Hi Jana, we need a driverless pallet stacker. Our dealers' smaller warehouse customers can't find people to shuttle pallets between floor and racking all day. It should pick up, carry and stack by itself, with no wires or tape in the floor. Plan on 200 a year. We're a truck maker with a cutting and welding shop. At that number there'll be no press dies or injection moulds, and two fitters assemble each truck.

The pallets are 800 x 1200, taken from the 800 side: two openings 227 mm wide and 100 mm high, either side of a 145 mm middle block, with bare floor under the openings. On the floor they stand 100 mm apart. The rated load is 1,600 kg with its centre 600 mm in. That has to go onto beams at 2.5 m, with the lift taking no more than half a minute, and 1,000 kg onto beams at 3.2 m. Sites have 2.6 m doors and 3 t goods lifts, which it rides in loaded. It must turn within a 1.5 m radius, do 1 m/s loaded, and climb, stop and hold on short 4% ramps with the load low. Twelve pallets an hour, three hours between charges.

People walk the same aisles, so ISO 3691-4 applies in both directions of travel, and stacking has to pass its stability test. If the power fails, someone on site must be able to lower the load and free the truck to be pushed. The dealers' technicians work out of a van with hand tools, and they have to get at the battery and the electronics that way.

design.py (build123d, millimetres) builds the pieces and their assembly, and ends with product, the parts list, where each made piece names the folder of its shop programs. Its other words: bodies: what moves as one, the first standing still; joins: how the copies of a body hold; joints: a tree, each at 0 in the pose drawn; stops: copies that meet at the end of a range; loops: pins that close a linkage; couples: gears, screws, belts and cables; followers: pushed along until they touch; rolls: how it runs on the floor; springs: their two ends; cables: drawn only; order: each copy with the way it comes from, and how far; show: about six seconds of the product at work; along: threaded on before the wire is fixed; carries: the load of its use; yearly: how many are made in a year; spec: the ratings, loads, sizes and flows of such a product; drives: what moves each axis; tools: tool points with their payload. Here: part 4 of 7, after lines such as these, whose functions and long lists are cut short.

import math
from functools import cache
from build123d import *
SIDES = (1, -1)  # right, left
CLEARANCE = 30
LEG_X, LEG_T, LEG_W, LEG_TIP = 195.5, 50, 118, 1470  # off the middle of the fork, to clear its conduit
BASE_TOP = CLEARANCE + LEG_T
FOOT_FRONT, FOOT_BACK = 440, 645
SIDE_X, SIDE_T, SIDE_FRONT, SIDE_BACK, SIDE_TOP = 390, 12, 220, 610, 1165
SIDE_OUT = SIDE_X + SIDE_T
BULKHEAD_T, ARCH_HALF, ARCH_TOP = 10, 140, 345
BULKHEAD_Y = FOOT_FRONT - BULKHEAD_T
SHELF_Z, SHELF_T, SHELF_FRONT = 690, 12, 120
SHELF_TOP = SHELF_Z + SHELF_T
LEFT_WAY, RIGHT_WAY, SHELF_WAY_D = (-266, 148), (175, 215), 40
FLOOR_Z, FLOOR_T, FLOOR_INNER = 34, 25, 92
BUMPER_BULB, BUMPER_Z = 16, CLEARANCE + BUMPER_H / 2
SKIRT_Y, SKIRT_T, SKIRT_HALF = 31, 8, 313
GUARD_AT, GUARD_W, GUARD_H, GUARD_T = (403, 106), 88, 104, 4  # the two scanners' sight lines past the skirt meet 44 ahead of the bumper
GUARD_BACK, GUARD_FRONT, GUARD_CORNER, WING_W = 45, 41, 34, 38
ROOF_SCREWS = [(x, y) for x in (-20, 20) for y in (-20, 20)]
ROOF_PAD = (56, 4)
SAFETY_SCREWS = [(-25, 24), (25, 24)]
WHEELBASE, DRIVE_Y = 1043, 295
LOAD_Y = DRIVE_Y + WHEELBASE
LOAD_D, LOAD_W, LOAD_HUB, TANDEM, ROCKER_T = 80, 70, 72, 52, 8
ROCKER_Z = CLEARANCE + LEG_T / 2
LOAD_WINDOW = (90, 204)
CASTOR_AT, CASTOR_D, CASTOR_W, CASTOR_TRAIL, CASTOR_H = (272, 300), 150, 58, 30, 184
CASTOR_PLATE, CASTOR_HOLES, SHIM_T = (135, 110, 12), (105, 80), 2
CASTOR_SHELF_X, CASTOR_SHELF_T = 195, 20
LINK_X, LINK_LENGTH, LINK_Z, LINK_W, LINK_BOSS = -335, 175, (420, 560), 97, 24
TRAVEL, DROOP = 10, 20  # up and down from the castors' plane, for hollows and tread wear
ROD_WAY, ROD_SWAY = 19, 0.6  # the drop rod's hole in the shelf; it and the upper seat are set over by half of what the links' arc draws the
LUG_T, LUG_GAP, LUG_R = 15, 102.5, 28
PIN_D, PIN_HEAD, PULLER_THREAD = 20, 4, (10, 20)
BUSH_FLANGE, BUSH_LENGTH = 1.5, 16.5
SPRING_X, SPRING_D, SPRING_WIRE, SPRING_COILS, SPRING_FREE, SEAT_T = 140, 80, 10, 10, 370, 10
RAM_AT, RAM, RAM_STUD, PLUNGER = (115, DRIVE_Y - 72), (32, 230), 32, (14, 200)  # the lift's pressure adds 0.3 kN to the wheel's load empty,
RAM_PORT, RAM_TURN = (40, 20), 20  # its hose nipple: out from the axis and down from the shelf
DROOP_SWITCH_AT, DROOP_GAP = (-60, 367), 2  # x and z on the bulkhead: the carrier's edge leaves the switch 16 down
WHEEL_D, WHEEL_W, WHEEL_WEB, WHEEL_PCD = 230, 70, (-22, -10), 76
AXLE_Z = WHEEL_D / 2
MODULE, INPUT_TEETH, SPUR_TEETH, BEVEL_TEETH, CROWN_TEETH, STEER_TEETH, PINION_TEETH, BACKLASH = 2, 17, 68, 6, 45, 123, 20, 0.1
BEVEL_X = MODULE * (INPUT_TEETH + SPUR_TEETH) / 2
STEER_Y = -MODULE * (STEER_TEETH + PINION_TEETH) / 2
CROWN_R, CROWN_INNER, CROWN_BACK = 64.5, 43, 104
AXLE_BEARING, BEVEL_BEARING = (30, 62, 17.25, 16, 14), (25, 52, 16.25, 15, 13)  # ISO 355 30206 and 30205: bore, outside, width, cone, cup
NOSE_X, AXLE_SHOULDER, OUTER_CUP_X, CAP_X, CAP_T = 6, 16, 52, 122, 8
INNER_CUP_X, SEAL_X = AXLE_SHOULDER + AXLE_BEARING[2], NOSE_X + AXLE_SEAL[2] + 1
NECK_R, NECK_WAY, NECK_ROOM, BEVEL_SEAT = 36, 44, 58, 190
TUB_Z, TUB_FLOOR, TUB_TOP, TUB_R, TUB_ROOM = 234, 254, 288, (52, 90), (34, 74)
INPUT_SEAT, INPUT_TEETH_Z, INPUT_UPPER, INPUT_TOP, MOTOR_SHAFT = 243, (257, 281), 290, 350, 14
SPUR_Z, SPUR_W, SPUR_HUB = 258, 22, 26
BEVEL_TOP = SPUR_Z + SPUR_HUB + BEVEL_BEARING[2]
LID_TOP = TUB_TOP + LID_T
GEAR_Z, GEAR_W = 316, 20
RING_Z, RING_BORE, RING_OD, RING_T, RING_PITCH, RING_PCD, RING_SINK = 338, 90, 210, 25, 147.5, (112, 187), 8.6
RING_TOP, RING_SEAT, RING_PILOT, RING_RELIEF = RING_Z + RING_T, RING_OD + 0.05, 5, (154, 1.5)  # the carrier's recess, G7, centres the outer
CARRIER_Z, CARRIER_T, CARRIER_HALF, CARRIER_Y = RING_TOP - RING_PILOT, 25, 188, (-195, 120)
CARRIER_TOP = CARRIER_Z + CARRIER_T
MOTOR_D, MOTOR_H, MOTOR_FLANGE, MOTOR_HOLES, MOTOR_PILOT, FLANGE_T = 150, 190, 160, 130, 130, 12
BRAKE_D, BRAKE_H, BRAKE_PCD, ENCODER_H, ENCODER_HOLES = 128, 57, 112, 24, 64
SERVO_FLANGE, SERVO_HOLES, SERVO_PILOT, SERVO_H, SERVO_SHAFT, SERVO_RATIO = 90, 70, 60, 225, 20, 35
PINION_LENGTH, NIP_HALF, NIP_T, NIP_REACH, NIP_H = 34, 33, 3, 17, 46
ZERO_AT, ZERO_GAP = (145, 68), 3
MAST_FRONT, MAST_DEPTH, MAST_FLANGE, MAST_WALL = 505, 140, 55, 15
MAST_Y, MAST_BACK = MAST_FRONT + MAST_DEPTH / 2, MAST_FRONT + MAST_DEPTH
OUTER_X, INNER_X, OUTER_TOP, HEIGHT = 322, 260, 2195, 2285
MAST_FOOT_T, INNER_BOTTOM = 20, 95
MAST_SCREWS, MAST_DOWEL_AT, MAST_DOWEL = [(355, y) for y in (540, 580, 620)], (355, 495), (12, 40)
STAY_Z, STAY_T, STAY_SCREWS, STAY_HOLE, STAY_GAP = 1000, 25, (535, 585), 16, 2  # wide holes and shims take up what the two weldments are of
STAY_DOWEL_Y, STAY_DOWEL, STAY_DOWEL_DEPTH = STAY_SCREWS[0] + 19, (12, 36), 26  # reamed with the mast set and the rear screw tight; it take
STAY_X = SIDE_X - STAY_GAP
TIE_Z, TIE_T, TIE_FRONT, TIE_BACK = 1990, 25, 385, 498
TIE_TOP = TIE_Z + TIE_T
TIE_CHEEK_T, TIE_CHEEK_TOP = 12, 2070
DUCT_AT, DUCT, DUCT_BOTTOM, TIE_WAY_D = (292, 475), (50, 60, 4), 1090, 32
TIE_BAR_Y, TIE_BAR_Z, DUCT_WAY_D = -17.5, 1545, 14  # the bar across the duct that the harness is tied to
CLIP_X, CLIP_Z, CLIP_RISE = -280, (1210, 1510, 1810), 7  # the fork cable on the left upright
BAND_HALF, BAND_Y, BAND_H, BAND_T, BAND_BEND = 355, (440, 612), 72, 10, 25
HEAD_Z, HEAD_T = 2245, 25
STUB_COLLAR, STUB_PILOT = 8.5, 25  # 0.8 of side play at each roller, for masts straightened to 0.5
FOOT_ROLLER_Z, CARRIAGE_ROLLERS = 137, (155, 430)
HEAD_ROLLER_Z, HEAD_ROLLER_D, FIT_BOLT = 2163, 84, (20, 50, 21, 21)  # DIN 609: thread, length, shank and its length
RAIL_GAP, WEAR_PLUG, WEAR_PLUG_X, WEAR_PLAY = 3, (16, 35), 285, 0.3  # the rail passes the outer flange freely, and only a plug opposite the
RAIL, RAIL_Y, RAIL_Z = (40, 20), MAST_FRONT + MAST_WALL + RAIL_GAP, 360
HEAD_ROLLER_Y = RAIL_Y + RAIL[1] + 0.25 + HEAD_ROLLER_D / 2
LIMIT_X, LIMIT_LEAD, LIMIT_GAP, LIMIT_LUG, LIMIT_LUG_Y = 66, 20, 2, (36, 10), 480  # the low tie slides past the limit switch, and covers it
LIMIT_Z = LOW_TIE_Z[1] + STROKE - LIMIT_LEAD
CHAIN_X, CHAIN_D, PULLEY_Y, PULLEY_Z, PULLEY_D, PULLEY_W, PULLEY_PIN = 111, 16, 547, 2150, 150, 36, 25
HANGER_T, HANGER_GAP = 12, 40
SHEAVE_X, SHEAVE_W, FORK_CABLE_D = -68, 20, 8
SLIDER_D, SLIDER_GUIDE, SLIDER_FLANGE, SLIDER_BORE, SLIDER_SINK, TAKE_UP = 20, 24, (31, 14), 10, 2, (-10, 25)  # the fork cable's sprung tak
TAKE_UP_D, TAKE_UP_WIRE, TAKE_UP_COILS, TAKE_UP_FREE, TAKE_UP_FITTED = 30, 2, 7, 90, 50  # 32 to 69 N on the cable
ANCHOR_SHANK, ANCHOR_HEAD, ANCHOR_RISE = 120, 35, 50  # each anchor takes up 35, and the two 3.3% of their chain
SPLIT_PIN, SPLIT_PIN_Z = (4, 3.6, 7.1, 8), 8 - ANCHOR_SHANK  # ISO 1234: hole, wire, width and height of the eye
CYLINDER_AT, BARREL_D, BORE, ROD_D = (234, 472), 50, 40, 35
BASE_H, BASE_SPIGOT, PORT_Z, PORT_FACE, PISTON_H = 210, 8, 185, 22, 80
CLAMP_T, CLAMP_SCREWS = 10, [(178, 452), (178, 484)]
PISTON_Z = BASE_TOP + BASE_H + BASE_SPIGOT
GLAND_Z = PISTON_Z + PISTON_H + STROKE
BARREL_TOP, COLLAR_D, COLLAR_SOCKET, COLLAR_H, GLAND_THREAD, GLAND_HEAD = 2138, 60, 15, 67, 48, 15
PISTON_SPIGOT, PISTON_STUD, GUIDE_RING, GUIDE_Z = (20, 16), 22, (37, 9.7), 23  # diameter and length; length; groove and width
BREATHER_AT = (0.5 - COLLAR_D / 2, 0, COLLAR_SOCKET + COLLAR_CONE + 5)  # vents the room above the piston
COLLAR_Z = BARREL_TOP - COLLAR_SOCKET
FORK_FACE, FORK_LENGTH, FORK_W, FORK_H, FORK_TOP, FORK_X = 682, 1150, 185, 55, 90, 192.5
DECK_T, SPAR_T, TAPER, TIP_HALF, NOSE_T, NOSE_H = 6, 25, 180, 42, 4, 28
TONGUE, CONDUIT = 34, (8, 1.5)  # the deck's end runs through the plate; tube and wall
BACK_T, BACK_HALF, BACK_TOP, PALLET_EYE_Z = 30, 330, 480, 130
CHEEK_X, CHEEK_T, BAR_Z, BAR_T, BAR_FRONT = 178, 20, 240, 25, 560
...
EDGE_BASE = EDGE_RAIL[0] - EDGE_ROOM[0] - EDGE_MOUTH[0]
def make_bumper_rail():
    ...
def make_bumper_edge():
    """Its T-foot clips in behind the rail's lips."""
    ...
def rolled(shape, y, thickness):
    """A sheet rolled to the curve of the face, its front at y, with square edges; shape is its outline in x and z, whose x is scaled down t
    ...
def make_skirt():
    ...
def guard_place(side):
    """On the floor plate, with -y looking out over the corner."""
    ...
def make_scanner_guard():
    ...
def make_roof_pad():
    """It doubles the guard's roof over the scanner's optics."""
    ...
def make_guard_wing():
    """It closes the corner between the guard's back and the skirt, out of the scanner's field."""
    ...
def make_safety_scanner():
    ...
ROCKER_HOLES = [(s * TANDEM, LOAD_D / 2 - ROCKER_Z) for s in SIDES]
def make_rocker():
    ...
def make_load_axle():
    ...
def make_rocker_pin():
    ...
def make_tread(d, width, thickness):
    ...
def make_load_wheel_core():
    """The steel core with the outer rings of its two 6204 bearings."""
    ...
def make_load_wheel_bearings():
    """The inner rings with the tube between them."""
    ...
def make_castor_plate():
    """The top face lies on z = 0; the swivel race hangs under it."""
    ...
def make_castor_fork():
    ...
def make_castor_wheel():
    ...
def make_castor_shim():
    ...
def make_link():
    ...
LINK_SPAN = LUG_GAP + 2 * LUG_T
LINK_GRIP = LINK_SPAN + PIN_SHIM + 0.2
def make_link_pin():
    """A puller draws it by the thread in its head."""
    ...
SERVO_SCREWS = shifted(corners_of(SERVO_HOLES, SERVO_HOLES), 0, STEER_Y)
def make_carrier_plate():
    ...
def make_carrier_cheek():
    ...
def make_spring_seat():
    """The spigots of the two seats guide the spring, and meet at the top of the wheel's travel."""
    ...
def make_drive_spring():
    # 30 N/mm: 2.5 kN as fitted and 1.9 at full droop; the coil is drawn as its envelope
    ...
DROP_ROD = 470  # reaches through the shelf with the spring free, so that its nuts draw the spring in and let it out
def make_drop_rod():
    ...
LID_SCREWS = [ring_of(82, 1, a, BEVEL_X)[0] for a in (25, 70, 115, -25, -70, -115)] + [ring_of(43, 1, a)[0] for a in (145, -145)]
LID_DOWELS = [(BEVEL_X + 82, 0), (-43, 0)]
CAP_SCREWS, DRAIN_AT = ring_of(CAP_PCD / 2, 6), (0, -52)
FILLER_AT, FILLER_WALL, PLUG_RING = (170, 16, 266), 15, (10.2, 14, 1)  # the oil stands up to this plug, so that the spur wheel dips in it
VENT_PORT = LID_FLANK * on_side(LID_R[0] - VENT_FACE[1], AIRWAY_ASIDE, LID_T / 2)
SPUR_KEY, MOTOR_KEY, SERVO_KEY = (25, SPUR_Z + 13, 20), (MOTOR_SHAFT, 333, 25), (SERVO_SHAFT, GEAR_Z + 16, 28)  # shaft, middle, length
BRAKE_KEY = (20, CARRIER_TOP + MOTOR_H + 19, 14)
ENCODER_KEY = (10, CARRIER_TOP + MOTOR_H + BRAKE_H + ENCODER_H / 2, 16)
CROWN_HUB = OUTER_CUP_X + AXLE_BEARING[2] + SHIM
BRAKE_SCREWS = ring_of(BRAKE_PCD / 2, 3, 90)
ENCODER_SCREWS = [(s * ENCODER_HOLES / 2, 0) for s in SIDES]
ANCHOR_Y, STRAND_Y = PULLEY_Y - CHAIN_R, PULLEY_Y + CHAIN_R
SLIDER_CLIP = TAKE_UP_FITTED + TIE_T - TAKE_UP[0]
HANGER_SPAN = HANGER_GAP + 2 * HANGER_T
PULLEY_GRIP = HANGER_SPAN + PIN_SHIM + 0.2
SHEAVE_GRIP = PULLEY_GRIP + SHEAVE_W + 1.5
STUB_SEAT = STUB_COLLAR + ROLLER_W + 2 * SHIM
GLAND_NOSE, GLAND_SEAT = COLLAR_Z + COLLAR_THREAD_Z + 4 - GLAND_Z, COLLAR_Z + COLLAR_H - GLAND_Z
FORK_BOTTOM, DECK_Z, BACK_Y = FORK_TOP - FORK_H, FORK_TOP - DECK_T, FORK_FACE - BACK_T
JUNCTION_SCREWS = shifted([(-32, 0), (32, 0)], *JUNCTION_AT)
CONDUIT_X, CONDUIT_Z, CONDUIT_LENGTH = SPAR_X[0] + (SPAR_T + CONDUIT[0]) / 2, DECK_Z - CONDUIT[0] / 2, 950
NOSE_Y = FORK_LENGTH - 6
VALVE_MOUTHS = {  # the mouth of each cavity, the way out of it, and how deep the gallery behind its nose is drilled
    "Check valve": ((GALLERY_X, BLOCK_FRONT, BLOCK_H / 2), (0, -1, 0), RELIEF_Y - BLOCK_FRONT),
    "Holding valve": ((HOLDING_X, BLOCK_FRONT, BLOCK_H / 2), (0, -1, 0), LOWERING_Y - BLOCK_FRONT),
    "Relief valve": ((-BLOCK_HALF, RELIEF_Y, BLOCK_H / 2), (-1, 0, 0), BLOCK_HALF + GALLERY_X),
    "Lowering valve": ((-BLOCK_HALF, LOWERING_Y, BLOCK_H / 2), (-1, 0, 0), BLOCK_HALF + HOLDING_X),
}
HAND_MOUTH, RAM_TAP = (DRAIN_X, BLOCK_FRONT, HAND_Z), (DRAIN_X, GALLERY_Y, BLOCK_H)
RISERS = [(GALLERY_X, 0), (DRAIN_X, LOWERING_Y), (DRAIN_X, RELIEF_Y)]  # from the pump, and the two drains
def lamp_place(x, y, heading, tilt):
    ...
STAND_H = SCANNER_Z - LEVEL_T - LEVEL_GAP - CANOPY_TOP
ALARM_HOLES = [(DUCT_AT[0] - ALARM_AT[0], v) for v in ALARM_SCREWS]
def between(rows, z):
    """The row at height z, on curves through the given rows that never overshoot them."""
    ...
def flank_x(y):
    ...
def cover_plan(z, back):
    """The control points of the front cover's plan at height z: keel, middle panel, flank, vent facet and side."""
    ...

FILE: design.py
def cover_section(z, wall, turn, back):
    """A section of the outside, or of the room within a wall; turn is how far the top edge has rounded over."""
    plan, above = cover_plan(z, back), cover_plan(z + 1, back)
    ways = [(b - a).normalized() for a, b in zip(plan, plan[1:])]
    inset, height = COVER_EDGE * (1 - math.cos(turn)), z - wall * math.sin(turn)
    tilt = tan(COVER_DRAFT) * min(max((z - 1040) / 100, 0), 1)
    points = []
    for k, (p, q, a, b) in enumerate(zip(plan, above, ways[:1] + ways, ways + ways[-1:])):
        mean = (a + b).normalized()
        inward = Vector(-mean.Y, mean.X)
        lean = (q - p).dot(inward) + math.tan(turn)
        r = p + inward * (wall * (math.hypot(1, lean) - lean * math.sin(turn)) / math.sqrt(mean.dot(a)))
        y = back if k in (0, len(plan) - 1) else r.Y + inset * min(max((COVER_BACK - p.Y) / 120, 0), 1)
        points.append(Vector(r.X - inset * p.X / COVER_HALF, y, height + tilt * (y - COVER_BACK)))
    knots = [0] * 3 + list(range(len(points) - 2)) + [len(points) - 3] * 3
    return Wire([Edge.make_bspline(points, knots, 3), Edge.make_line(points[-1], points[0])])


BADGE_PLACE = on_front(0, BADGE_Y, BADGE[0][1]) * Rot(-BADGE_LEAN, 0, 0) * Pos(0, -BADGE[0][1])


def badge_outline(by):
    """So far outside the badge's edge; its last corner is a hollow one."""
    radii = [BADGE_R + by] * (len(BADGE) - 1) + [max(30 - by, 2)]
    return outline(*[(*p, r) for p, r in zip(grown(mirrored(BADGE), by), radii + radii[::-1])])


def badge_loft(*rows):
    """Rows: how far outside the badge, and how far behind the crest of its boss."""
    with BuildPart() as boss:
        for by, depth in rows:
            with BuildSketch(BADGE_PLACE * Pos(0, 0, -depth)):
                add(badge_outline(by))
        loft(ruled=True)
    return boss.part


@cache
def cover_body(wall, back):
    low, top, last = COVER_ROWS[0][0], COVER_TOP - COVER_EDGE * math.sin(math.radians(80)), 80
    levels = [(low + (top - low) * k / 36, 0) for k in (*range(36), 35.4, 35.7, 36)] + [(top + COVER_EDGE * math.sin(a), a) for a in map(math.radians, (25, 52, last))]
    with BuildPart() as body:
        add(Solid.make_loft([cover_section(z, wall, turn, back) for z, turn in levels]))
        floor, (lip, *flank) = grown(BOSS, -wall)[0], grown(BOSS, -1.04 * wall)[1:-2]  # the sheet stays thicker where it meets the tool first
        add(badge_loft(*flank))
        add(badge_loft([1.2 * a - 0.2 * b for a, b in zip(lip, floor)], floor), mode=CUT)
    return body.part


def vent_place(side, z):
    """On the vent facet, seen from the front."""
    y = between(COVER_ROWS, z)[1] + HIP_Y - (COVER_HALF - 4 - VENT_X) / tan(VENT_TURN) + 6
    return on_front(side * VENT_X, y, z) * Rot(0, 0, side * VENT_SLANT)


FASCIA = mirrored([(FASCIA_HALF, COVER_FOOT), (FASCIA_TOP_HALF, FASCIA_TOP)])
FASCIA_SLOPE = (FASCIA_HALF - FASCIA_TOP_HALF) / (FASCIA_TOP - COVER_FOOT)
NOTCH = mirrored([(FASCIA_HALF + 3 + 30 * FASCIA_SLOPE, COVER_FOOT - 30), (FASCIA_TOP_HALF + 9, FASCIA_TOP + 1, 10)])
TOP_PLANE = Pos(0, COVER_BACK, COVER_TOP) * Rot(COVER_DRAFT, 0, 0)
CONSOLE_PLACE = TOP_PLANE * Pos(0, CONSOLE_Y - COVER_BACK, 0)


def cover_screw_place(side, y, z):
    return aimed(side * flank_x(y), y, z, (side, 0, 0))


@cache
def make_front_cover():
    with BuildPart() as cover:
        add(cover_body(0, COVER_BACK + 10))
        add(cover_body(COVER_WALL, COVER_BACK + 20), mode=CUT)
        split(bisect_by=Plane.XZ.offset(-COVER_BACK))
        split(bisect_by=Plane.XY.offset(COVER_FOOT))
        with BuildSketch(Plane.XZ):
            add(outline(*NOTCH))
        extrude(amount=-100, mode=CUT)
        with BuildSketch(*[vent_place(s, z) for s in SIDES for z in VENTS]):
            SlotOverall(*VENT)
        extrude(amount=36, both=True, mode=CUT)
        cut_at(sleeve(0, 7, -10, 5), [cover_screw_place(s, *p) for s in SIDES for p in COVER_SCREWS])
        cut_at(sleeve(0, CLEAR[4], -10, 5), [CONSOLE_PLACE * Pos(*p) for p in CONSOLE_SCREWS])
        cut_at(sleeve(0, 25, -10, 5), [CONSOLE_PLACE * Pos(*CONSOLE_WAY)])
    return cover.part


def mound(width, depth, radius, draft, top, edge, wall, bottom=-20):
    """A drafted block with rounded edges, measured at z = 0 and cut off by the plane top; with a wall, the room inside it."""
    grow = -bottom * tan(draft) - wall / math.cos(math.radians(draft))
    with BuildPart() as block:
        with BuildSketch(Plane.XY.offset(bottom)):
            RectangleRounded(width + 2 * grow, depth + 2 * grow, radius + grow)
        extrude(amount=top.origin.Z - bottom + depth / 2 * abs(top.z_dir.Y) + abs(top.origin.Y * top.z_dir.Y) + 3, taper=draft)
        split(bisect_by=top.offset(-wall), keep=Keep.BOTTOM)
        fillet(block.faces().filter_by(GeomType.PLANE).sort_by(Axis(top.origin, top.z_dir))[-1].edges(), edge - wall)
    return block.part


TOP_FRONT = COVER_BACK + 1


@cache
def top_cover_body(wall, bottom):
    """About the height of its lip; it runs on past the seam, where it is trimmed."""
    front = TOP_FRONT - 70
    middle, height = (front + TOP_BACK) / 2, COVER_TOP - TOP_LIP
    top = Plane((0, COVER_BACK - middle, height), x_dir=(1, 0, 0), z_dir=(0, -tan(COVER_DRAFT), 1))
    with BuildPart() as body:
        with Locations((0, middle, 0)):
            add(mound(2 * COVER_HALF, TOP_BACK - front, 36, COVER_DRAFT, top, COVER_EDGE, wall, bottom))
    return body.part


TOP_CUT = mirrored([(TOP_NOTCH[0], TOP_NOTCH[1], 10), (TOP_NOTCH[0], TOP_BACK + 20)])
KNOB_WAY_D = ISOLATOR_KNOB[0] + 6


def top_screw_place(side, y, z):
    return aimed(side * (COVER_HALF - (z - TOP_LIP) * tan(COVER_DRAFT)), y, z, (side, 0, 0))


@cache
def make_top_cover():
    with BuildPart() as cover:
        add(top_cover_body(0, 0))
        add(top_cover_body(TOP_WALL, -15), mode=CUT)
        split(bisect_by=Plane.XZ.offset(-TOP_FRONT), keep=Keep.BOTTOM)
        with BuildSketch():
            add(outline(*TOP_CUT))
            with Locations(ISOLATOR_AT[:2]):
                Circle(KNOB_WAY_D / 2)
        extrude(amount=100, mode=CUT)
        cut_at(sleeve(0, 7, -10, 5), [Pos(0, 0, -TOP_LIP) * top_screw_place(s, *p) for s in SIDES for p in TOP_SCREWS])
    return cover.part


DISPLAY_PLACE = Pos(0, *DISPLAY_AT) * Rot(DISPLAY_TILT, 0, 0)


@cache
def console_body(wall):
    with BuildPart() as body:
        add(mound(*PLINTH[:2], 40, 30, Plane.XY.offset(PLINTH[2]), 7, wall, -8))
        with Locations((0, POD_Y)):
            add(mound(*POD, 30, 15, Plane(Pos(0, -POD_Y) * DISPLAY_PLACE), 7, wall, -8))
        with Locations(*mirrored([HUMP_AT])):
            add(mound(*HUMP[:2], 40, 20, Plane.XY.offset(HUMP[2]), 12, wall, -8))
    return body.part


@cache
def make_console():
    with BuildPart() as console:
        with BuildSketch():
            RectangleRounded(*CONSOLE_FLANGE, 50)
            holes(CLEAR[4], CONSOLE_SCREWS)
        extrude(amount=CONSOLE_WALL)
        add(console_body(0))
        add(console_body(CONSOLE_WALL), mode=CUT)
        split(bisect_by=Plane.XY)
        with BuildSketch(DISPLAY_PLACE):
            RectangleRounded(DISPLAY_BODY[0] + 1, DISPLAY_BODY[1] + 1, 5)
        extrude(amount=5, both=True, mode=CUT)
        cut_at(sleeve(0, SWITCH_D + 0.5, -8, 3), [(*KEY_AT, HUMP[2])] + [(x, y, PLINTH[2]) for x, y in mirrored([BUTTON_AT])])
    return console.part


@cache
def make_display():
    with BuildPart() as display:
        with BuildSketch():
            RectangleRounded(*DISPLAY[:2], 6)
        extrude(amount=DISPLAY[2])
        with BuildSketch():
            RectangleRounded(*DISPLAY_BODY[:2], 5)
        extrude(amount=-DISPLAY_BODY[2])
        with Locations((0, 0, DISPLAY[2])):
            Box(156, 76, 1, align=DOWN, mode=CUT)
    return display.part


@cache
def make_display_glass():
    with BuildPart() as glass:
        with Locations((0, 0, DISPLAY[2] - 1)):
            Box(156, 76, 1, align=UP)
    return glass.part


@cache
def make_push_button():
    return revolved((0, -14), (SWITCH_D / 2, -14), (SWITCH_D / 2, 0), (11, 0), (11, 3, 1), (7, 3), (7, 5, 1), (0, 5))


@cache
def make_key_switch():
    with BuildPart() as switch:
        add(revolved((0, -28), (SWITCH_D / 2, -28), (SWITCH_D / 2, 0), (11, 0), (11, 7, 1), (0, 7)))
        with BuildSketch(Plane.XZ):
            add(outline(*mirrored([(4, 7), (11, 13), (11, 24, 5)])))
        extrude(amount=2, both=True)
    return switch.part


@cache
def make_badge_panel():
    with BuildPart() as badge:
        with BuildSketch():
            add(badge_outline(0))
        extrude(amount=BADGE_T)
    return badge.part


@cache
def make_fascia():
    with BuildPart() as fascia:
        add(rolled(FASCIA, SKIRT_Y - FASCIA_T, FASCIA_T))
        add(rolled(mirrored([(172, 200), (192, 218)]), SKIRT_Y - FASCIA_T - 1, FASCIA_T + 2), mode=CUT)
    return fascia.part


@cache
def make_trim_strip():
    low, high, across = COVER_FOOT + 3, FASCIA_TOP - TRIM_DROP, TRIM_W * math.hypot(1, FASCIA_SLOPE * 1.25)
    foot, knee = FASCIA_HALF - 5, FASCIA_TOP_HALF - 6
    with BuildPart() as trim:
        add(rolled(mirrored([(knee, high), (foot, low), (foot - across, low), (knee - 6, high - TRIM_W)]), SKIRT_Y - FASCIA_T - TRIM_T, TRIM_T))
    return trim.part


# Where each copy sits

def facing(side, x, y, z):
    """Turned round for the left side."""
    return Pos(side * x, y, z) * Rot(0, 0, 90 - 90 * side)


def both(z, thickness):
    """A plate on the right, and turned over on the left."""
    return [Pos(0, 0, z), Pos(0, 0, z + thickness) * Rot(0, 180, 0)]


def spread(frames, points, z=0, turn=Location()):
    return [frame * Pos(x, y, z) * turn for frame in frames for x, y in points]


HERE, OVER, MIDDLE = Location(), Rot(180, 0, 0), [(0, 0)]
DRIVE = Pos(0, DRIVE_Y)
AXLE = DRIVE * on_side(0, 0, AXLE_Z)
BEVEL = DRIVE * Pos(BEVEL_X, 0) * Rot(0, 0, 180 / SPUR_TEETH)
SERVO = DRIVE * Pos(0, STEER_Y) * Rot(0, 0, 180 / PINION_TEETH)
BRAKE = DRIVE * Pos(0, 0, CARRIER_TOP + MOTOR_H)
TANDEMS = [facing(s, LEG_X, LOAD_Y, ROCKER_Z) * on_side(0) for s in SIDES]
LOAD_WHEELS = spread(TANDEMS, ROCKER_HOLES)
ROCKERS = [t * Pos(0, 0, z) for t in TANDEMS for z in (LOAD_HUB / 2, -LOAD_HUB / 2 - ROCKER_T)]
CASTORS = [Pos(s * CASTOR_AT[0], CASTOR_AT[1], CASTOR_H) for s in SIDES]
CASTOR_WHEELS = [c * on_side(0, CASTOR_TRAIL, CASTOR_D / 2 - CASTOR_H) for c in CASTORS]
PIVOTS = [(x, z) for x in (LINK_X, LINK_X + LINK_LENGTH) for z in LINK_Z]
LINK_PINS = [aimed(x, DRIVE_Y - LUG_GAP / 2 - LUG_T, z, (0, 1, 0)) for x, z in PIVOTS]
LINK_FACES = [aimed(x, DRIVE_Y + s * LINK_W / 2, z, (0, s, 0)) for z in LINK_Z for x in (LINK_X, LINK_X + LINK_LENGTH) for s in SIDES]
LUGS = [on_front(0, DRIVE_Y - LUG_GAP / 2), on_front(0, DRIVE_Y + LUG_GAP / 2 + LUG_T)]
DROOP_SWITCH = aimed(DROOP_SWITCH_AT[0], 0, DROOP_SWITCH_AT[1], (0, 1, 0))
AXLE_BEARINGS = [AXLE * Pos(0, 0, INNER_CUP_X) * OVER, AXLE * Pos(0, 0, OUTER_CUP_X)]
BEVEL_BEARINGS = [BEVEL * Pos(0, 0, BEVEL_SEAT), BEVEL * Pos(0, 0, BEVEL_TOP) * OVER]
OIL_PORTS = [AXLE * Pos(*DRAIN_AT, CAP_X + CAP_T), DRIVE * on_side(*FILLER_AT), DRIVE * Pos(0, 0, TUB_TOP) * VENT_PORT]  # drain, level, vent
INPUT_BEARINGS = [DRIVE * Pos(0, 0, z) for z in (INPUT_SEAT, INPUT_UPPER)]
STUBS = [facing(s, x, MAST_Y, z) * on_side(0) for x, levels in ((INNER_X, [FOOT_ROLLER_Z]), (CHEEK_X + CHEEK_T, CARRIAGE_ROLLERS)) for s in SIDES for z in levels]
HEAD_STUBS = [facing(-s, MAST_WALL - OUTER_X, HEAD_ROLLER_Y, HEAD_ROLLER_Z) * on_side(0) for s in SIDES]
ALL_STUBS = STUBS + HEAD_STUBS
WEAR_PLUGS = [on_front(s * WEAR_PLUG_X, MAST_FRONT, HEAD_ROLLER_Z) for s in SIDES]
STAY_BOLTS = [aimed(s * SIDE_OUT, y, STAY_Z, (s, 0, 0)) for s in SIDES for y in STAY_SCREWS]
TIE_BAR, TIE_BAR_LENGTH = on_side(DUCT_AT[0], DUCT_AT[1] + TIE_BAR_Y, TIE_BAR_Z), DUCT[0] - 2 * DUCT[2]
PULLEYS = [facing(s, CHAIN_X, PULLEY_Y, PULLEY_Z) * on_side(0) for s in SIDES]
ANCHORS = [Pos(s * CHAIN_X, y, z) for y, z in ((ANCHOR_Y, TIE_TOP), (STRAND_Y, BAR_Z + BAR_T)) for s in SIDES]
SLIDER = Pos(SHEAVE_X, ANCHOR_Y, TIE_Z - TAKE_UP_FITTED)
CYLINDERS = [facing(s, *CYLINDER_AT, 0) for s in SIDES]
FORKS = [Pos(s * FORK_X, FORK_FACE) for s in SIDES]
BLOCK = Pos(*PUMP_AT, BLOCK_Z)
GUARDS, FANS = [guard_place(s) for s in SIDES], [fan_place(s) for s in SIDES]
STOPS = [facing(s, SIDE_X, *STOP_AT) * on_side(0) for s in SIDES]
CONTACTS, SOCKET = on_side(SIDE_OUT, *CONTACT_AT), on_side(SIDE_OUT, *SOCKET_AT)
PANEL, BULKHEAD, BOARD_PLACE = on_front(0, PANEL_Y), on_front(0, BULKHEAD_Y), on_front(BOARD_AT[0], PANEL_Y, BOARD_AT[1])
SIDE_UNITS, EARTH = {name: facing(-1, -SIDE_X, *spot) * on_side(0) for name, spot in ON_SIDE_PLATE.items()}, Pos(EARTH_AT[0], FOOT_FRONT, EARTH_AT[1]) * Rot(-90, 0, -90)
STAND, SCANNER = Pos(0, SCANNER_Y, CANOPY_TOP), Pos(0, SCANNER_Y, SCANNER_Z)
BRACKETS = [lamp_place(*lamp) for lamp in LAMPS]
PROJECTORS = [lamp_place(*lamp) * Pos(0, 0, -LAMP_DROP) * Rot(-lamp[3], 0, 0) for lamp in LAMPS]
DUCT_FACE = DUCT_AT[1] - DUCT[1] / 2
ALARM_PLACE = on_front(ALARM_AT[0], DUCT_FACE, ALARM_AT[1])
DESK = CONSOLE_PLACE * Pos(0, 0, 0.1)  # on the cover's paint
BUTTONS = [DESK * Pos(x, y, PLINTH[2]) for x, y in mirrored([BUTTON_AT])]
SCREEN = DESK * DISPLAY_PLACE * Pos(0, 0, 0.08)  # on its adhesive film
KEY_PLACE = DESK * Pos(*KEY_AT, HUMP[2])

AT = {
    "Leg": both(CLEARANCE, LEG_T),
    "Base tie": [Pos(0, 0, CLEARANCE)],
    "Bulkhead": [on_front(0, FOOT_FRONT)],
    "Right side plate": [on_side(SIDE_X)],
    "Left side plate": [on_side(-SIDE_OUT)],
    "Castor shelf": both(CASTOR_H + SHIM_T, CASTOR_SHELF_T),
    "Link lug": LUGS,
    "Shelf": [Pos(0, 0, SHELF_Z)],
    "Floor plate": [Pos(0, 0, FLOOR_Z)],
    "Skirt": [HERE],
    "Scanner guard": GUARDS,
    "Guard wing": [g * on_front(-s * (GUARD_W + WING_W) / 2, GUARD_BACK + GUARD_T) for s, g in zip(SIDES, GUARDS)],
    "Roof pad": spread(GUARDS, MIDDLE, GUARD_H - GUARD_T - ROOF_PAD[1]),
    "Safety scanner": spread(GUARDS, MIDDLE, GUARD_T),
    "Bumper rail": [Pos(0, 0, BUMPER_Z)],
    "Bumper edge": [Pos(0, 0, BUMPER_Z)],
    "Rocker": ROCKERS,
    "Rocker bush": ROCKERS,
    "Rocker pin": TANDEMS,
    "Spring pin": [Pos(s * (LEG_X + (LEG_W + LOAD_WINDOW[0]) / 4), LOAD_Y, CLEARANCE + 2.5) for s in SIDES],
    "Load axle": LOAD_WHEELS,
    "Load wheel bearings": LOAD_WHEELS,
    "Load wheel core": LOAD_WHEELS,
    "Load wheel tread": LOAD_WHEELS,
    "Castor shim": CASTORS,
    "Castor plate": CASTORS,
    "Castor fork": CASTORS,
    "Castor wheel": CASTOR_WHEELS,
    "Link": [on_front(LINK_X, DRIVE_Y + LINK_W / 2, z) for z in LINK_Z],
    "Link bush": LINK_FACES,
    "Link shim": spread(LINK_FACES, MIDDLE, BUSH_FLANGE),
    "Link pin": LINK_PINS,
    "Link pin shim": spread(LINK_PINS, MIDDLE, LINK_SPAN),
    "Link circlip": spread(LINK_PINS, MIDDLE, LINK_GRIP + 0.05),
    "Carrier plate": [DRIVE * Pos(0, 0, CARRIER_Z)],
    "Carrier cheek": LUGS,
    "Spring seat": [DRIVE * Pos(SPRING_X, 0, CARRIER_TOP), DRIVE * Pos(SPRING_X - ROD_SWAY, 0, SHELF_Z) * OVER],
    "Drive spring": [DRIVE * Pos(SPRING_X, 0, CARRIER_TOP + SEAT_T)],
    "Drop rod": [DRIVE * Pos(SPRING_X, 0, CARRIER_Z - 18 + DROP_ROD)],
    "Rod lock nut": [DRIVE * Pos(SPRING_X, 0, CARRIER_Z) * OVER],
    "Drop nut": [DRIVE * Pos(SPRING_X, 0, SHELF_TOP + DROOP + k * NUT[16][1]) for k in range(2)],
    "Traction ram": [Pos(*RAM_AT, SHELF_Z) * Rot(0, 0, RAM_TURN)],
    "Ram plunger": [Pos(*RAM_AT, CARRIER_TOP)],
    "Ram nut": [Pos(*RAM_AT, SHELF_TOP)],
    "Droop switch": [DROOP_SWITCH * Pos(0, 0, DRIVE_Y + CARRIER_Y[1] + DROOP_GAP)],
    "Gear housing": [DRIVE],
    "Gearbox lid": [DRIVE * Pos(0, 0, TUB_TOP)],
    "Lid dowel": spread([DRIVE], LID_DOWELS, TUB_TOP - 12),
    "Gearbox cap": [AXLE * Pos(0, 0, CAP_X)],
    "Cap O-ring": [AXLE * Pos(0, 0, CAP_X - 4.15)],
    "Sealing ring": OIL_PORTS,
    "Oil plug": spread(OIL_PORTS[:2], MIDDLE, PLUG_RING[2]),
    "Vent plug": spread(OIL_PORTS[2:], MIDDLE, PLUG_RING[2]),
    "Axle bearing cup": AXLE_BEARINGS,
    "Axle bearing cone": AXLE_BEARINGS,
    "Axle seal": [AXLE * Pos(0, 0, SEAL_X) * OVER],
    "Wheel axle": [AXLE],
    "Crown shim": [AXLE * Pos(0, 0, CROWN_HUB - SHIM)],
    "Crown wheel": [AXLE],
    "Axle nut": [AXLE * Pos(0, 0, CROWN_BACK)],
    "Drive wheel centre": [AXLE],
    "Drive wheel tread": [AXLE],
    "Bevel bearing cup": BEVEL_BEARINGS,
    "Bevel bearing cone": BEVEL_BEARINGS,
    "Bevel shaft": [BEVEL],
    "Bevel shim": [BEVEL * Pos(0, 0, z) for z in (BEVEL_SEAT + BEVEL_BEARING[2], SPUR_Z - SHIM)],
    "Spur key": [BEVEL * key_place(*SPUR_KEY[:2])],
    "Spur wheel": [BEVEL * Pos(0, 0, SPUR_Z)],
    "Input pinion": [DRIVE],
    "Pinion cap": [DRIVE * Pos(0, 0, INPUT_SEAT + 1)],
    "Input bearing outer ring": INPUT_BEARINGS,
    "Input bearing inner ring": INPUT_BEARINGS,
    "Input seal": [DRIVE * Pos(0, 0, RING_Z)],
    "Steering gear": [DRIVE * Rot(0, 0, -90)],
    "Slewing outer ring": [DRIVE * Pos(0, 0, RING_Z)],
    "Slewing inner ring": [DRIVE * Pos(0, 0, RING_Z)],
    "Traction motor": [DRIVE * Pos(0, 0, CARRIER_TOP)],
    "Traction rotor": [DRIVE],
    "Motor key": [DRIVE * key_place(*MOTOR_KEY[:2])],
    "Brake key": [DRIVE * key_place(*BRAKE_KEY[:2])],
    "Encoder key": [DRIVE * key_place(*ENCODER_KEY[:2])],
    "Brake body": [BRAKE],
    "Brake disc": [BRAKE],
    "Encoder case": [BRAKE * Pos(0, 0, BRAKE_H)],
    "Encoder hub": [BRAKE * Pos(0, 0, BRAKE_H)],
    "Encoder set screw": [BRAKE * aimed(-8, 0, BRAKE_H + ENCODER_H + 4, (-1, 0, 0))],
    "Steering motor": [DRIVE * Pos(0, STEER_Y, CARRIER_TOP)],
    "Steering shaft": [SERVO],
    "Steering key": [SERVO * key_place(*SERVO_KEY[:2])],
    "Steering pinion": [SERVO * Pos(0, 0, GEAR_Z - 1)],
    "Steering circlip": [SERVO * Pos(0, 0, GEAR_Z - 1.05 - CIRCLIP[SERVO_SHAFT][1])],
    "Pinion guard": [DRIVE * Pos(0, STEER_Y, CARRIER_Z - NIP_H)],
    "Inductive switch": [DRIVE * Pos(*ZERO_AT, LID_TOP + ZERO_GAP), on_front(LIMIT_X, MAST_FRONT - LIMIT_GAP, LIMIT_Z)],

    "Outer upright": [facing(1, OUTER_X, MAST_Y, BASE_TOP + MAST_FOOT_T)],
    "Left outer upright": [facing(-1, OUTER_X, MAST_Y, BASE_TOP + MAST_FOOT_T)],
    "Mast foot": both(BASE_TOP, MAST_FOOT_T),
    "Mast dowel": spread([HERE], mirrored([MAST_DOWEL_AT]), BASE_TOP + MAST_FOOT_T - MAST_DOWEL[1]),
    "Mast stay": both(STAY_Z - STAY_T / 2, STAY_T),
    "Stay shim": [on_side(x, 0, STAY_Z) for x in (STAY_X, -SIDE_X)],
    "Stay washer": STAY_BOLTS,
    "Stay dowel": [aimed(s * (SIDE_OUT - STAY_DOWEL[1]), STAY_DOWEL_Y, STAY_Z, (s, 0, 0)) for s in SIDES],
    "Mast tie": [Pos(0, 0, TIE_Z)],
    "Tie grommet": [Pos(*DUCT_AT, TIE_Z)],
    "Cylinder clamp": both(TIE_TOP, CLAMP_T),
    "Tie cheek": [on_side(s * (OUTER_X + TIE_CHEEK_T / 2) - TIE_CHEEK_T / 2) for s in SIDES],
    "Wear plug": spread(WEAR_PLUGS, MIDDLE, WEAR_PLUG[1] + WEAR_PLAY - MAST_WALL - RAIL_GAP),
    "Wear plug nut": WEAR_PLUGS,
    "Switch lug": [on_front(LIMIT_X, LIMIT_LUG_Y, LIMIT_Z)],
    "Cable duct": [Pos(*DUCT_AT, DUCT_BOTTOM)],
    "Tie bar": [TIE_BAR * Pos(0, 0, -TIE_BAR_LENGTH / 2)],
    "Duct grommet": [on_front(DUCT_AT[0], DUCT_FACE + DUCT[2], ANTENNA_WAY)],
    "Inner upright": [facing(s, INNER_X, MAST_Y, INNER_BOTTOM) for s in SIDES],
    "Mast rail": [Pos(s * (INNER_X + RAIL[0] / 2), RAIL_Y + RAIL[1] / 2, RAIL_Z) for s in SIDES],
    "Low tie": [on_front(0, MAST_FRONT + MAST_WALL)],
    "Middle tie": [on_front(0, MAST_FRONT + MAST_WALL)],
    "Head plate": [Pos(0, 0, HEAD_Z)],
    "Head band": [Pos(0, 0, HEIGHT - BAND_H)],
    "Pulley hanger": [p * Pos(0, 0, z) for p in PULLEYS for z in (HANGER_GAP / 2, -HANGER_GAP / 2 - HANGER_T)],
    "Chain pulley": PULLEYS,
    "Pulley bush": [p * turn * Pos(0, 0, PULLEY_W / 2) for p in PULLEYS for turn in (HERE, OVER)],
    "Pulley pin": [PULLEYS[0] * Pos(0, 0, -HANGER_SPAN / 2)],
    "Sheave pin": [PULLEYS[1] * Pos(0, 0, PULLEY_GRIP - SHEAVE_GRIP - HANGER_SPAN / 2)],
    "Pulley shim": spread(PULLEYS, MIDDLE, HANGER_SPAN / 2),
    "Pulley circlip": spread(PULLEYS, MIDDLE, PULLEY_GRIP - HANGER_SPAN / 2 + 0.05),
    "Cable sheave": [on_side(SHEAVE_X, PULLEY_Y, PULLEY_Z)],
    "Chain anchor": spread(ANCHORS, MIDDLE, ANCHOR_RISE),
    "Anchor nut": spread(ANCHORS, MIDDLE) + spread(ANCHORS, MIDDLE, -TIE_T, OVER) + spread(ANCHORS, MIDDLE, -TIE_T - NUT[16][1], OVER),
    "Split pin": spread(ANCHORS, MIDDLE, ANCHOR_RISE + SPLIT_PIN_Z, on_side(8)),
    "Cable slider": [SLIDER],
    "Take up spring": [SLIDER],
    "Slider circlip": [SLIDER * Pos(0, 0, SLIDER_CLIP)],
    "Cable gland": [SLIDER * Pos(0, 0, -SLIDER_FLANGE[1]) * OVER, BULKHEAD * Pos(*MAINS_GLAND_AT)],
    "Roller stub": STUBS,
    "Head stub": HEAD_STUBS,
    "Head bolt": spread(HEAD_STUBS, MIDDLE, -MAST_WALL, OVER),
    "Roller shim": spread(ALL_STUBS, MIDDLE, STUB_COLLAR) + spread(ALL_STUBS, MIDDLE, STUB_SEAT - SHIM),
    "Roller inner ring": spread(STUBS, MIDDLE, STUB_COLLAR + SHIM),
    "Roller outer ring": spread(STUBS, MIDDLE, STUB_COLLAR + SHIM),
    "Head roller inner ring": spread(HEAD_STUBS, MIDDLE, STUB_COLLAR + SHIM),
    "Head roller outer ring": spread(HEAD_STUBS, MIDDLE, STUB_COLLAR + SHIM),
    "Roller circlip": spread(ALL_STUBS, MIDDLE, STUB_SEAT + 0.05),
    "Cylinder base": spread(CYLINDERS, MIDDLE, BASE_TOP),
    "Barrel": spread(CYLINDERS, MIDDLE, BASE_TOP + BASE_H),
    "Cylinder collar": spread(CYLINDERS, MIDDLE, COLLAR_Z),
    "Breather": [c * Pos(0, 0, COLLAR_Z) * aimed(*BREATHER_AT, (-1, 0, 0)) for c in CYLINDERS],
    "Gland": spread(CYLINDERS, MIDDLE, GLAND_Z),
    "Rod seal": spread(CYLINDERS, MIDDLE, GLAND_Z + GLAND_SEAT + GLAND_HEAD - 7),
    "Piston": spread(CYLINDERS, MIDDLE, PISTON_Z),
    "Piston seal": spread(CYLINDERS, MIDDLE, PISTON_Z + 10.5),
    "Guide ring": spread(CYLINDERS, MIDDLE, PISTON_Z + GUIDE_Z),
    "Piston rod": spread(CYLINDERS, MIDDLE, PISTON_Z + PISTON_H),
    "Burst valve": [c * aimed(-PORT_FACE, 0, BASE_TOP + PORT_Z, (-1, 0, 0)) for c in CYLINDERS],
    "Hose tee": [Pos(*TEE_AT, BASE_TOP)],
    "Pressure sensor": [Pos(*TEE_AT, BASE_TOP) * Pos(GAUGE_X, 0, TEE[2])],
    "Carriage plate": [on_front(0, FORK_FACE)],
    "Carriage cheek": [on_side(CHEEK_X), on_side(-CHEEK_X - CHEEK_T)],
    "Anchor bar": [Pos(0, 0, BAR_Z)],
    "Fork spar": [f * on_side(x, 0, FORK_BOTTOM) for f in FORKS for x in (FORK_W / 2 - SPAR_T, -FORK_W / 2)],
    "Fork deck": spread(FORKS, MIDDLE, DECK_Z),
    "Fork nose": spread(FORKS, MIDDLE, DECK_Z - NOSE_H),
    "Fork conduit": [aimed(s * CONDUIT_X, FORK_FACE - TONGUE, CONDUIT_Z, (0, 1, 0)) for s in SIDES],
    "Photocell": [f * on_front(0, NOSE_Y, DECK_Z - NOSE_H / 2) for f in FORKS] + [on_front(0, FORK_FACE, PALLET_EYE_Z)],
    "Sensor nut": spread([DRIVE * Pos(*ZERO_AT, CARRIER_TOP), on_front(LIMIT_X, LIMIT_LUG_Y - LIMIT_LUG[1], LIMIT_Z), *[f * on_front(0, NOSE_Y - NOSE_T, DECK_Z - NOSE_H / 2) for f in FORKS],
                          on_front(0, BACK_Y, PALLET_EYE_Z), DROOP_SWITCH * Pos(0, 0, FOOT_FRONT)], MIDDLE, 0, OVER),
    "Junction box": [Pos(*JUNCTION_AT, BAR_Z + BAR_T)],
    "Wire eye": [Pos(*WIRE_AT, BAR_Z) * OVER],
    "Height encoder": [Pos(*WIRE_AT, BASE_TOP)],
    "Valve block": [BLOCK],
    **{name: [BLOCK * aimed(*at, way)] for name, (at, way, _) in VALVE_MOUTHS.items()},
    "Lowering screw": [BLOCK * on_front(*HAND_MOUTH)],
    "Ram banjo": [BLOCK * Pos(*RAM_TAP)],
    "Port elbow": [BLOCK * Pos(-BLOCK_HALF, GALLERY_Y, BLOCK_H / 2) * Rot(0, 0, 180) * on_side(0)],
    "Gear pump": [BLOCK],
    "Pump O-ring": [BLOCK * Pos(*RISERS[0], PORT_RECESS[1] / 2)],
    "Oil tank": [BLOCK],
    "Pump motor": [BLOCK * Pos(0, 0, BLOCK_H)],
    "Battery": [Pos(*BATTERY_AT, SHELF_TOP)],
    "Battery plug": [Pos(*BATTERY_AT, SHELF_TOP) * Pos(BATTERY_PLUG_X, 0, BATTERY[2])],
    "Isolator plate": [Pos(*ISOLATOR_AT) * Pos(0, 0, -ISOLATOR_PLATE[2])],
    "Isolator": [Pos(*ISOLATOR_AT)],
    "Controller panel": [HERE],
    **{name: [PANEL * Pos(*way[:2]) * OVER] for name, way in PANEL_WAYS.items()},
    "Panel post": spread([BULKHEAD], PANEL_POSTS),
    **{name: spread([BULKHEAD if name in ON_BULKHEAD else PANEL], spots) for name, (_, spots) in UNITS.items()},
    "Earth washer": [EARTH],
    "Earth terminal": [EARTH * Pos(0, 0, EARTH_WASHER[2])],
    "Shelf grommet": spread([HERE], [LEFT_WAY, RIGHT_WAY], SHELF_Z),
    "Bulkhead grommet": spread([BULKHEAD], BULKHEAD_WAYS, -BULKHEAD_T),
    "Cable clip": [on_front(CLIP_X, MAST_FRONT, z) for z in CLIP_Z],
    "Standoff": spread([BOARD_PLACE], BOARD_HOLES),
    "Interface board": [BOARD_PLACE * Pos(0, 0, STANDOFF)],
    "Fan bracket": FANS,
    "Fan": [f * on_front(0, 0, -FAN_DROP) for f in FANS],
    "Fan nut": spread([f * on_front(0, FAN_BRACKET_T, -FAN_DROP) for f in FANS], corners_of(FAN_HOLES, FAN_HOLES), 0, OVER),
    "Stop plate": spread(STOPS, MIDDLE, -STOP_PLATE[2]),
    "Stop button": STOPS,
    "Stop button nut": spread(STOPS, MIDDLE, -STOP_PLATE[2]),
    "Contact plate": [CONTACTS],
    "Charge socket": [SOCKET],
    "Inlet wall": [on_side(INLET_X - INLET_WALL)],
    "Inlet cover": [HERE],
    "Canopy": [Pos(0, 0, TIE_TOP)],
    "Grommet": [Pos(*CANOPY_WAY, TIE_TOP)],
    "Scanner stand": [STAND],
    "Levelling spacer": spread([STAND], LEVEL_SCREWS, STAND_H),
    "Levelling plate": [SCANNER * Pos(0, 0, -LEVEL_T)],
    "Navigation scanner": [SCANNER],
    "Scanner head": [SCANNER * Pos(0, 0, SCANNER_BODY)],
    "Lamp bracket": BRACKETS,
    "Projector": PROJECTORS,
    "Projector lens": PROJECTORS,
    "Amber lamp base": [Pos(*AMBER_AT, TIE_TOP)],
    "Amber lamp lens": [Pos(*AMBER_AT, TIE_TOP)],
    "Voice alarm": [ALARM_PLACE],
    "Antenna": [on_front(DUCT_AT[0] - 4, DUCT_FACE, ANTENNA_Z)],
    "Fascia": [HERE],
    "Trim strip": [HERE],
    "Cover pad": [facing(s, SIDE_OUT, y, z) * on_side(0) for s in SIDES for y, z in COVER_SCREWS + TOP_SCREWS],
    "Top cover": [Pos(0, 0, TOP_LIP)],
    "Front cover": [HERE],
    "Cover washer": [place(s, *p) * Pos(0, 0, 0.2) for place, points in ((cover_screw_place, COVER_SCREWS), (top_screw_place, TOP_SCREWS)) for s in SIDES for p in points],
    "Badge panel": [BADGE_PLACE * Pos(0, 0, -BADGE_T)],
    "Console": [DESK],
    "Console nut": spread([CONSOLE_PLACE], CONSOLE_SCREWS, -COVER_WALL, OVER),
    "Display": [SCREEN],
    "Display glass": [SCREEN],
    "Push button": BUTTONS,
    "Key switch": [KEY_PLACE],
    "Switch nut": spread(BUTTONS + [KEY_PLACE], MIDDLE, -CONSOLE_WALL),
}
for name, place in SIDE_UNITS.items():
    AT[name].append(place)

SCREWS = {  # standard, thread, length, and where each head bears; those of the drive unit, the wheels and the mast are set with threadlocker
    "Scanner guard screw": ("ISO4762", 5, 12, [g * aimed(x, GUARD_BACK + GUARD_T, z + GUARD_T, (0, 1, 0)) for g in GUARDS for x, z in SAFETY_SCREWS]),
    "Roof screw": ("ISO7380", 4, 8, spread(GUARDS, ROOF_SCREWS, GUARD_H)),
    "Bumper screw": ("ISO7380", 4, 10, spread(EDGE_SCREWS, MIDDLE, EDGE_BASE)),
    "Castor screw": ("ISO4762", 10, 30, spread(CASTORS, corners_of(*CASTOR_HOLES), -CASTOR_PLATE[2], OVER)),
    "Lid screw": ("ISO4762", 8, 25, spread([DRIVE], LID_SCREWS, LID_TOP - 9)),
    "Cap screw": ("ISO4762", 6, 20, spread([AXLE], CAP_SCREWS, CAP_X + CAP_T)),
    "Wheel screw": ("ISO4762", 10, 25, spread([AXLE], ring_of(WHEEL_PCD / 2, 5), WHEEL_WEB[0], OVER)),
    "Outer ring screw": ("ISO4762", 8, 30, spread([DRIVE], ring_of(RING_PCD[1] / 2, 12), RING_Z + RING_SINK, OVER)),
    "Inner ring screw": ("ISO4762", 8, 60, spread([DRIVE], ring_of(RING_PCD[0] / 2, 12, 15), RING_TOP - RING_SINK)),
    "Motor screw": ("ISO4762", 8, 25, spread([DRIVE], corners_of(MOTOR_HOLES, MOTOR_HOLES), CARRIER_TOP + FLANGE_T)),
    "Brake screw": ("ISO4762", 6, 70, spread([BRAKE], BRAKE_SCREWS, BRAKE_H)),
    "Encoder screw": ("ISO4762", 3, 8, spread([BRAKE], ENCODER_SCREWS, BRAKE_H + 2)),
    "Servo screw": ("ISO4762", 6, 25, spread([DRIVE], SERVO_SCREWS, CARRIER_TOP + FLANGE_T)),
    "Mast screw": ("ISO4017", 16, 50, spread([HERE], mirrored(MAST_SCREWS), BASE_TOP + MAST_FOOT_T)),
    "Stay screw": ("ISO4017", 12, 40, spread(STAY_BOLTS, MIDDLE, STAY_WASHER[2])),
    "Clamp screw": ("ISO4762", 8, 25, spread([HERE], mirrored(CLAMP_SCREWS), TIE_TOP + CLAMP_T)),
    "Tie bar screw": ("ISO7380", 4, 12, [TIE_BAR * turn * Pos(0, 0, DUCT[0] / 2) for turn in (HERE, OVER)]),
    "Rod screw": ("ISO4762", 12, 45, spread(CYLINDERS, MIDDLE, HEAD_Z + HEAD_T)),
    "Tee screw": ("ISO4762", 5, 50, [Pos(*TEE_AT, BASE_TOP + TEE[2])]),
    "Height encoder screw": ("ISO4762", 5, 12, spread([HERE], WIRE_SCREWS, BASE_TOP + UNIT_BASE)),
    "Junction screw": ("ISO4762", 5, 12, spread([HERE], JUNCTION_SCREWS, BAR_Z + BAR_T + UNIT_BASE)),
    "Pump screw": ("ISO4762", 8, 80, spread([BLOCK], PUMP_SCREWS, -PUMP_H, OVER)),
    "Tank screw": ("ISO4762", 6, 80, spread([BLOCK], TANK_SCREWS, BLOCK_H)),
    "Block screw": ("ISO4762", 10, 25, [aimed(PUMP_AT[0] + x, FOOT_FRONT, BLOCK_Z + BLOCK_H / 2, (0, 1, 0)) for x in BLOCK_SCREWS]),
    "Pump motor screw": ("ISO4762", 6, 20, spread([BLOCK], PUMP_MOTOR_SCREWS, BLOCK_H + 10)),
    "Battery screw": ("ISO4762", 8, 16, spread(AT["Battery"], BATTERY_SCREWS, BATTERY_FOOT[2])),
    "Battery plug screw": ("ISO4762", 5, 12, spread(AT["Battery plug"], BATTERY_PLUG_SCREWS, UNIT_BASE)),
    "Isolator screw": ("ISO4762", 5, 12, spread(AT["Isolator"], ISOLATOR_SCREWS, UNIT_BASE)),
    "Panel screw": ("ISO4762", 6, 16, spread([HERE], PANEL_SCREWS, SHELF_TOP + PANEL_T)),
    "Post screw": ("ISO4762", 8, 20, spread([BULKHEAD], PANEL_POSTS, -BULKHEAD_T, OVER) + spread([PANEL], PANEL_POSTS)),
    "Unit screw": ("ISO4762", 5, 10, spread([PANEL], unit_screws(False), UNIT_BASE)),
    "Contactor screw": ("ISO4762", 5, 12, [at for name, place in SIDE_UNITS.items() for at in spread([place], unit_holes(name), UNIT_BASE)]),
    "Earth screw": ("ISO4762", 6, 10, [EARTH * Pos(0, 0, EARTH_WASHER[2] + TERMINAL[2])]),
    "Inlet cover screw": ("ISO4762", 5, 10, spread([BULKHEAD], INLET_SCREWS, -BULKHEAD_T - INLET_T, OVER)),
    "Charger screw": ("ISO4762", 5, 12, spread([BULKHEAD], unit_screws(True), UNIT_BASE)),
    "Board screw": ("ISO4762", 3, 6, spread([BOARD_PLACE], BOARD_HOLES, STANDOFF + BOARD[2])),
    "Fan bracket screw": ("ISO4762", 5, 10, spread(FANS, FAN_FOOT_SCREWS, -FAN_BRACKET_T, OVER)),
    "Fan screw": ("ISO4762", 4, 35, spread(AT["Fan"], corners_of(FAN_HOLES, FAN_HOLES), FAN_T)),
    "Stop plate screw": ("ISO4762", 5, 12, spread(STOPS, [(0, v) for v in STOP_SCREWS], -STOP_PLATE[2], OVER)),
    "Contact screw": ("ISO4762", 5, 12, spread([CONTACTS], [(0, v) for v in CONTACT_SCREWS], UNIT_BASE - 1) + spread([SOCKET], [(0, v) for v in SOCKET_SCREWS], UNIT_BASE)),
    "Canopy screw": ("ISO4762", 10, 25, spread([HERE], CANOPY_SCREWS, CANOPY_TOP)),
    "Stand screw": ("ISO4762", 6, 10, spread([STAND], STAND_SCREWS, STAND_T)),
    "Levelling screw": ("ISO4762", 5, 16, spread([STAND], LEVEL_SCREWS, STAND_H - STAND_T, OVER)),
    "Scanner screw": ("ISO4762", 5, 12, spread([SCANNER], SCANNER_SCREWS, -LEVEL_T, OVER)),
    "Bracket screw": ("ISO4762", 6, 10, spread(BRACKETS, [(u, 0) for u in LAMP_SCREWS], -LAMP_BRACKET_T, OVER)),
    "Projector screw": ("ISO4762", 6, 12, [b * aimed(s * (LAMP[0] / 2 + LAMP_BRACKET_T), 0, -LAMP_DROP, (s, 0, 0)) for b in BRACKETS for s in SIDES]),
    "Amber lamp screw": ("ISO4762", 5, 16, spread([Pos(*AMBER_AT)], ring_of(AMBER_PCD / 2, 3, 90), CANOPY_TOP)),
    "Alarm screw": ("ISO4762", 4, 10, spread([ALARM_PLACE], ALARM_HOLES, 6)),
    "Cover screw": ("ISO7380", 6, 20, spread(AT["Cover washer"][:6], MIDDLE, WASHER[2])),
    "Top cover screw": ("ISO7380", 6, 20, spread(AT["Cover washer"][6:], MIDDLE, WASHER[2])),
    "Console screw": ("ISO7380", 4, 12, spread([DESK], CONSOLE_SCREWS, CONSOLE_WALL)),
}
AT.update({name: row[3] for name, row in SCREWS.items()})


def screw(name):
    return make_screw(*SCREWS[name][:3])


if __name__ == "__main__":
    assembly = Compound(children=[
        *[at * make_leg() for at in AT["Leg"]],  # Leg
        AT["Base tie"][0] * make_base_tie(),  # Base tie-1
        AT["Bulkhead"][0] * make_bulkhead(),  # Bulkhead-1
        AT["Right side plate"][0] * make_right_side_plate(),  # Right side plate-1
        AT["Left side plate"][0] * make_left_side_plate(),  # Left side plate-1
        *[at * make_castor_shelf() for at in AT["Castor shelf"]],  # Castor shelf
        *[at * make_link_lug() for at in AT["Link lug"]],  # Link lug
        AT["Shelf"][0] * make_shelf(),  # Shelf-1
        AT["Floor plate"][0] * make_floor_plate(),  # Floor plate-1
        AT["Skirt"][0] * make_skirt(),  # Skirt-1
        *[at * make_scanner_guard() for at in AT["Scanner guard"]],  # Scanner guard
        *[at * make_guard_wing() for at in AT["Guard wing"]],  # Guard wing
        *[at * make_roof_pad() for at in AT["Roof pad"]],  # Roof pad
        *[at * make_safety_scanner() for at in AT["Safety scanner"]],  # Safety scanner
        AT["Bumper rail"][0] * make_bumper_rail(),  # Bumper rail-1
        AT["Bumper edge"][0] * make_bumper_edge(),  # Bumper edge-1
        *[at * make_rocker() for at in AT["Rocker"]],  # Rocker
        *[at * make_sleeve(PIN_D, PIN_D + 3, ROCKER_T) for at in AT["Rocker bush"]],  # Rocker bush
        *[at * make_rocker_pin() for at in AT["Rocker pin"]],  # Rocker pin
        *[at * make_sleeve(3.6, 6, 45) for at in AT["Spring pin"]],  # Spring pin
        *[at * make_load_axle() for at in AT["Load axle"]],  # Load axle
        *[at * make_load_wheel_bearings() for at in AT["Load wheel bearings"]],  # Load wheel bearings
        *[at * make_load_wheel_core() for at in AT["Load wheel core"]],  # Load wheel core
        *[at * make_tread(LOAD_D, LOAD_W, 10) for at in AT["Load wheel tread"]],  # Load wheel tread
        *[at * make_castor_shim() for at in AT["Castor shim"]],  # Castor shim
        *[at * make_castor_plate() for at in AT["Castor plate"]],  # Castor plate
        *[at * make_castor_fork() for at in AT["Castor fork"]],  # Castor fork
        *[at * make_castor_wheel() for at in AT["Castor wheel"]],  # Castor wheel
        *[at * make_link() for at in AT["Link"]],  # Link
        *[at * make_flanged_bush(PIN_D) for at in AT["Link bush"]],  # Link bush
        *[at * make_shim(PIN_D) for at in AT["Link shim"]],  # Link shim
        *[at * make_link_pin() for at in AT["Link pin"]],  # Link pin

        *[at * make_shim(PIN_D, PIN_SHIM) for at in AT["Link pin shim"]],  # Link pin shim
        *[at * make_circlip(PIN_D) for at in AT["Link circlip"]],  # Link circlip
        AT["Carrier plate"][0] * make_carrier_plate(),  # Carrier plate-1
        *[at * make_carrier_cheek() for at in AT["Carrier cheek"]],  # Carrier cheek
        *[at * make_spring_seat() for at in AT["Spring seat"]],  # Spring seat
        AT["Drive spring"][0] * make_drive_spring(),  # Drive spring-1
        AT["Drop rod"][0] * make_drop_rod(),  # Drop rod-1
        AT["Rod lock nut"][0] * make_nut(16),  # Rod lock nut-1
        *[at * make_nut(16) for at in AT["Drop nut"]],  # Drop nut
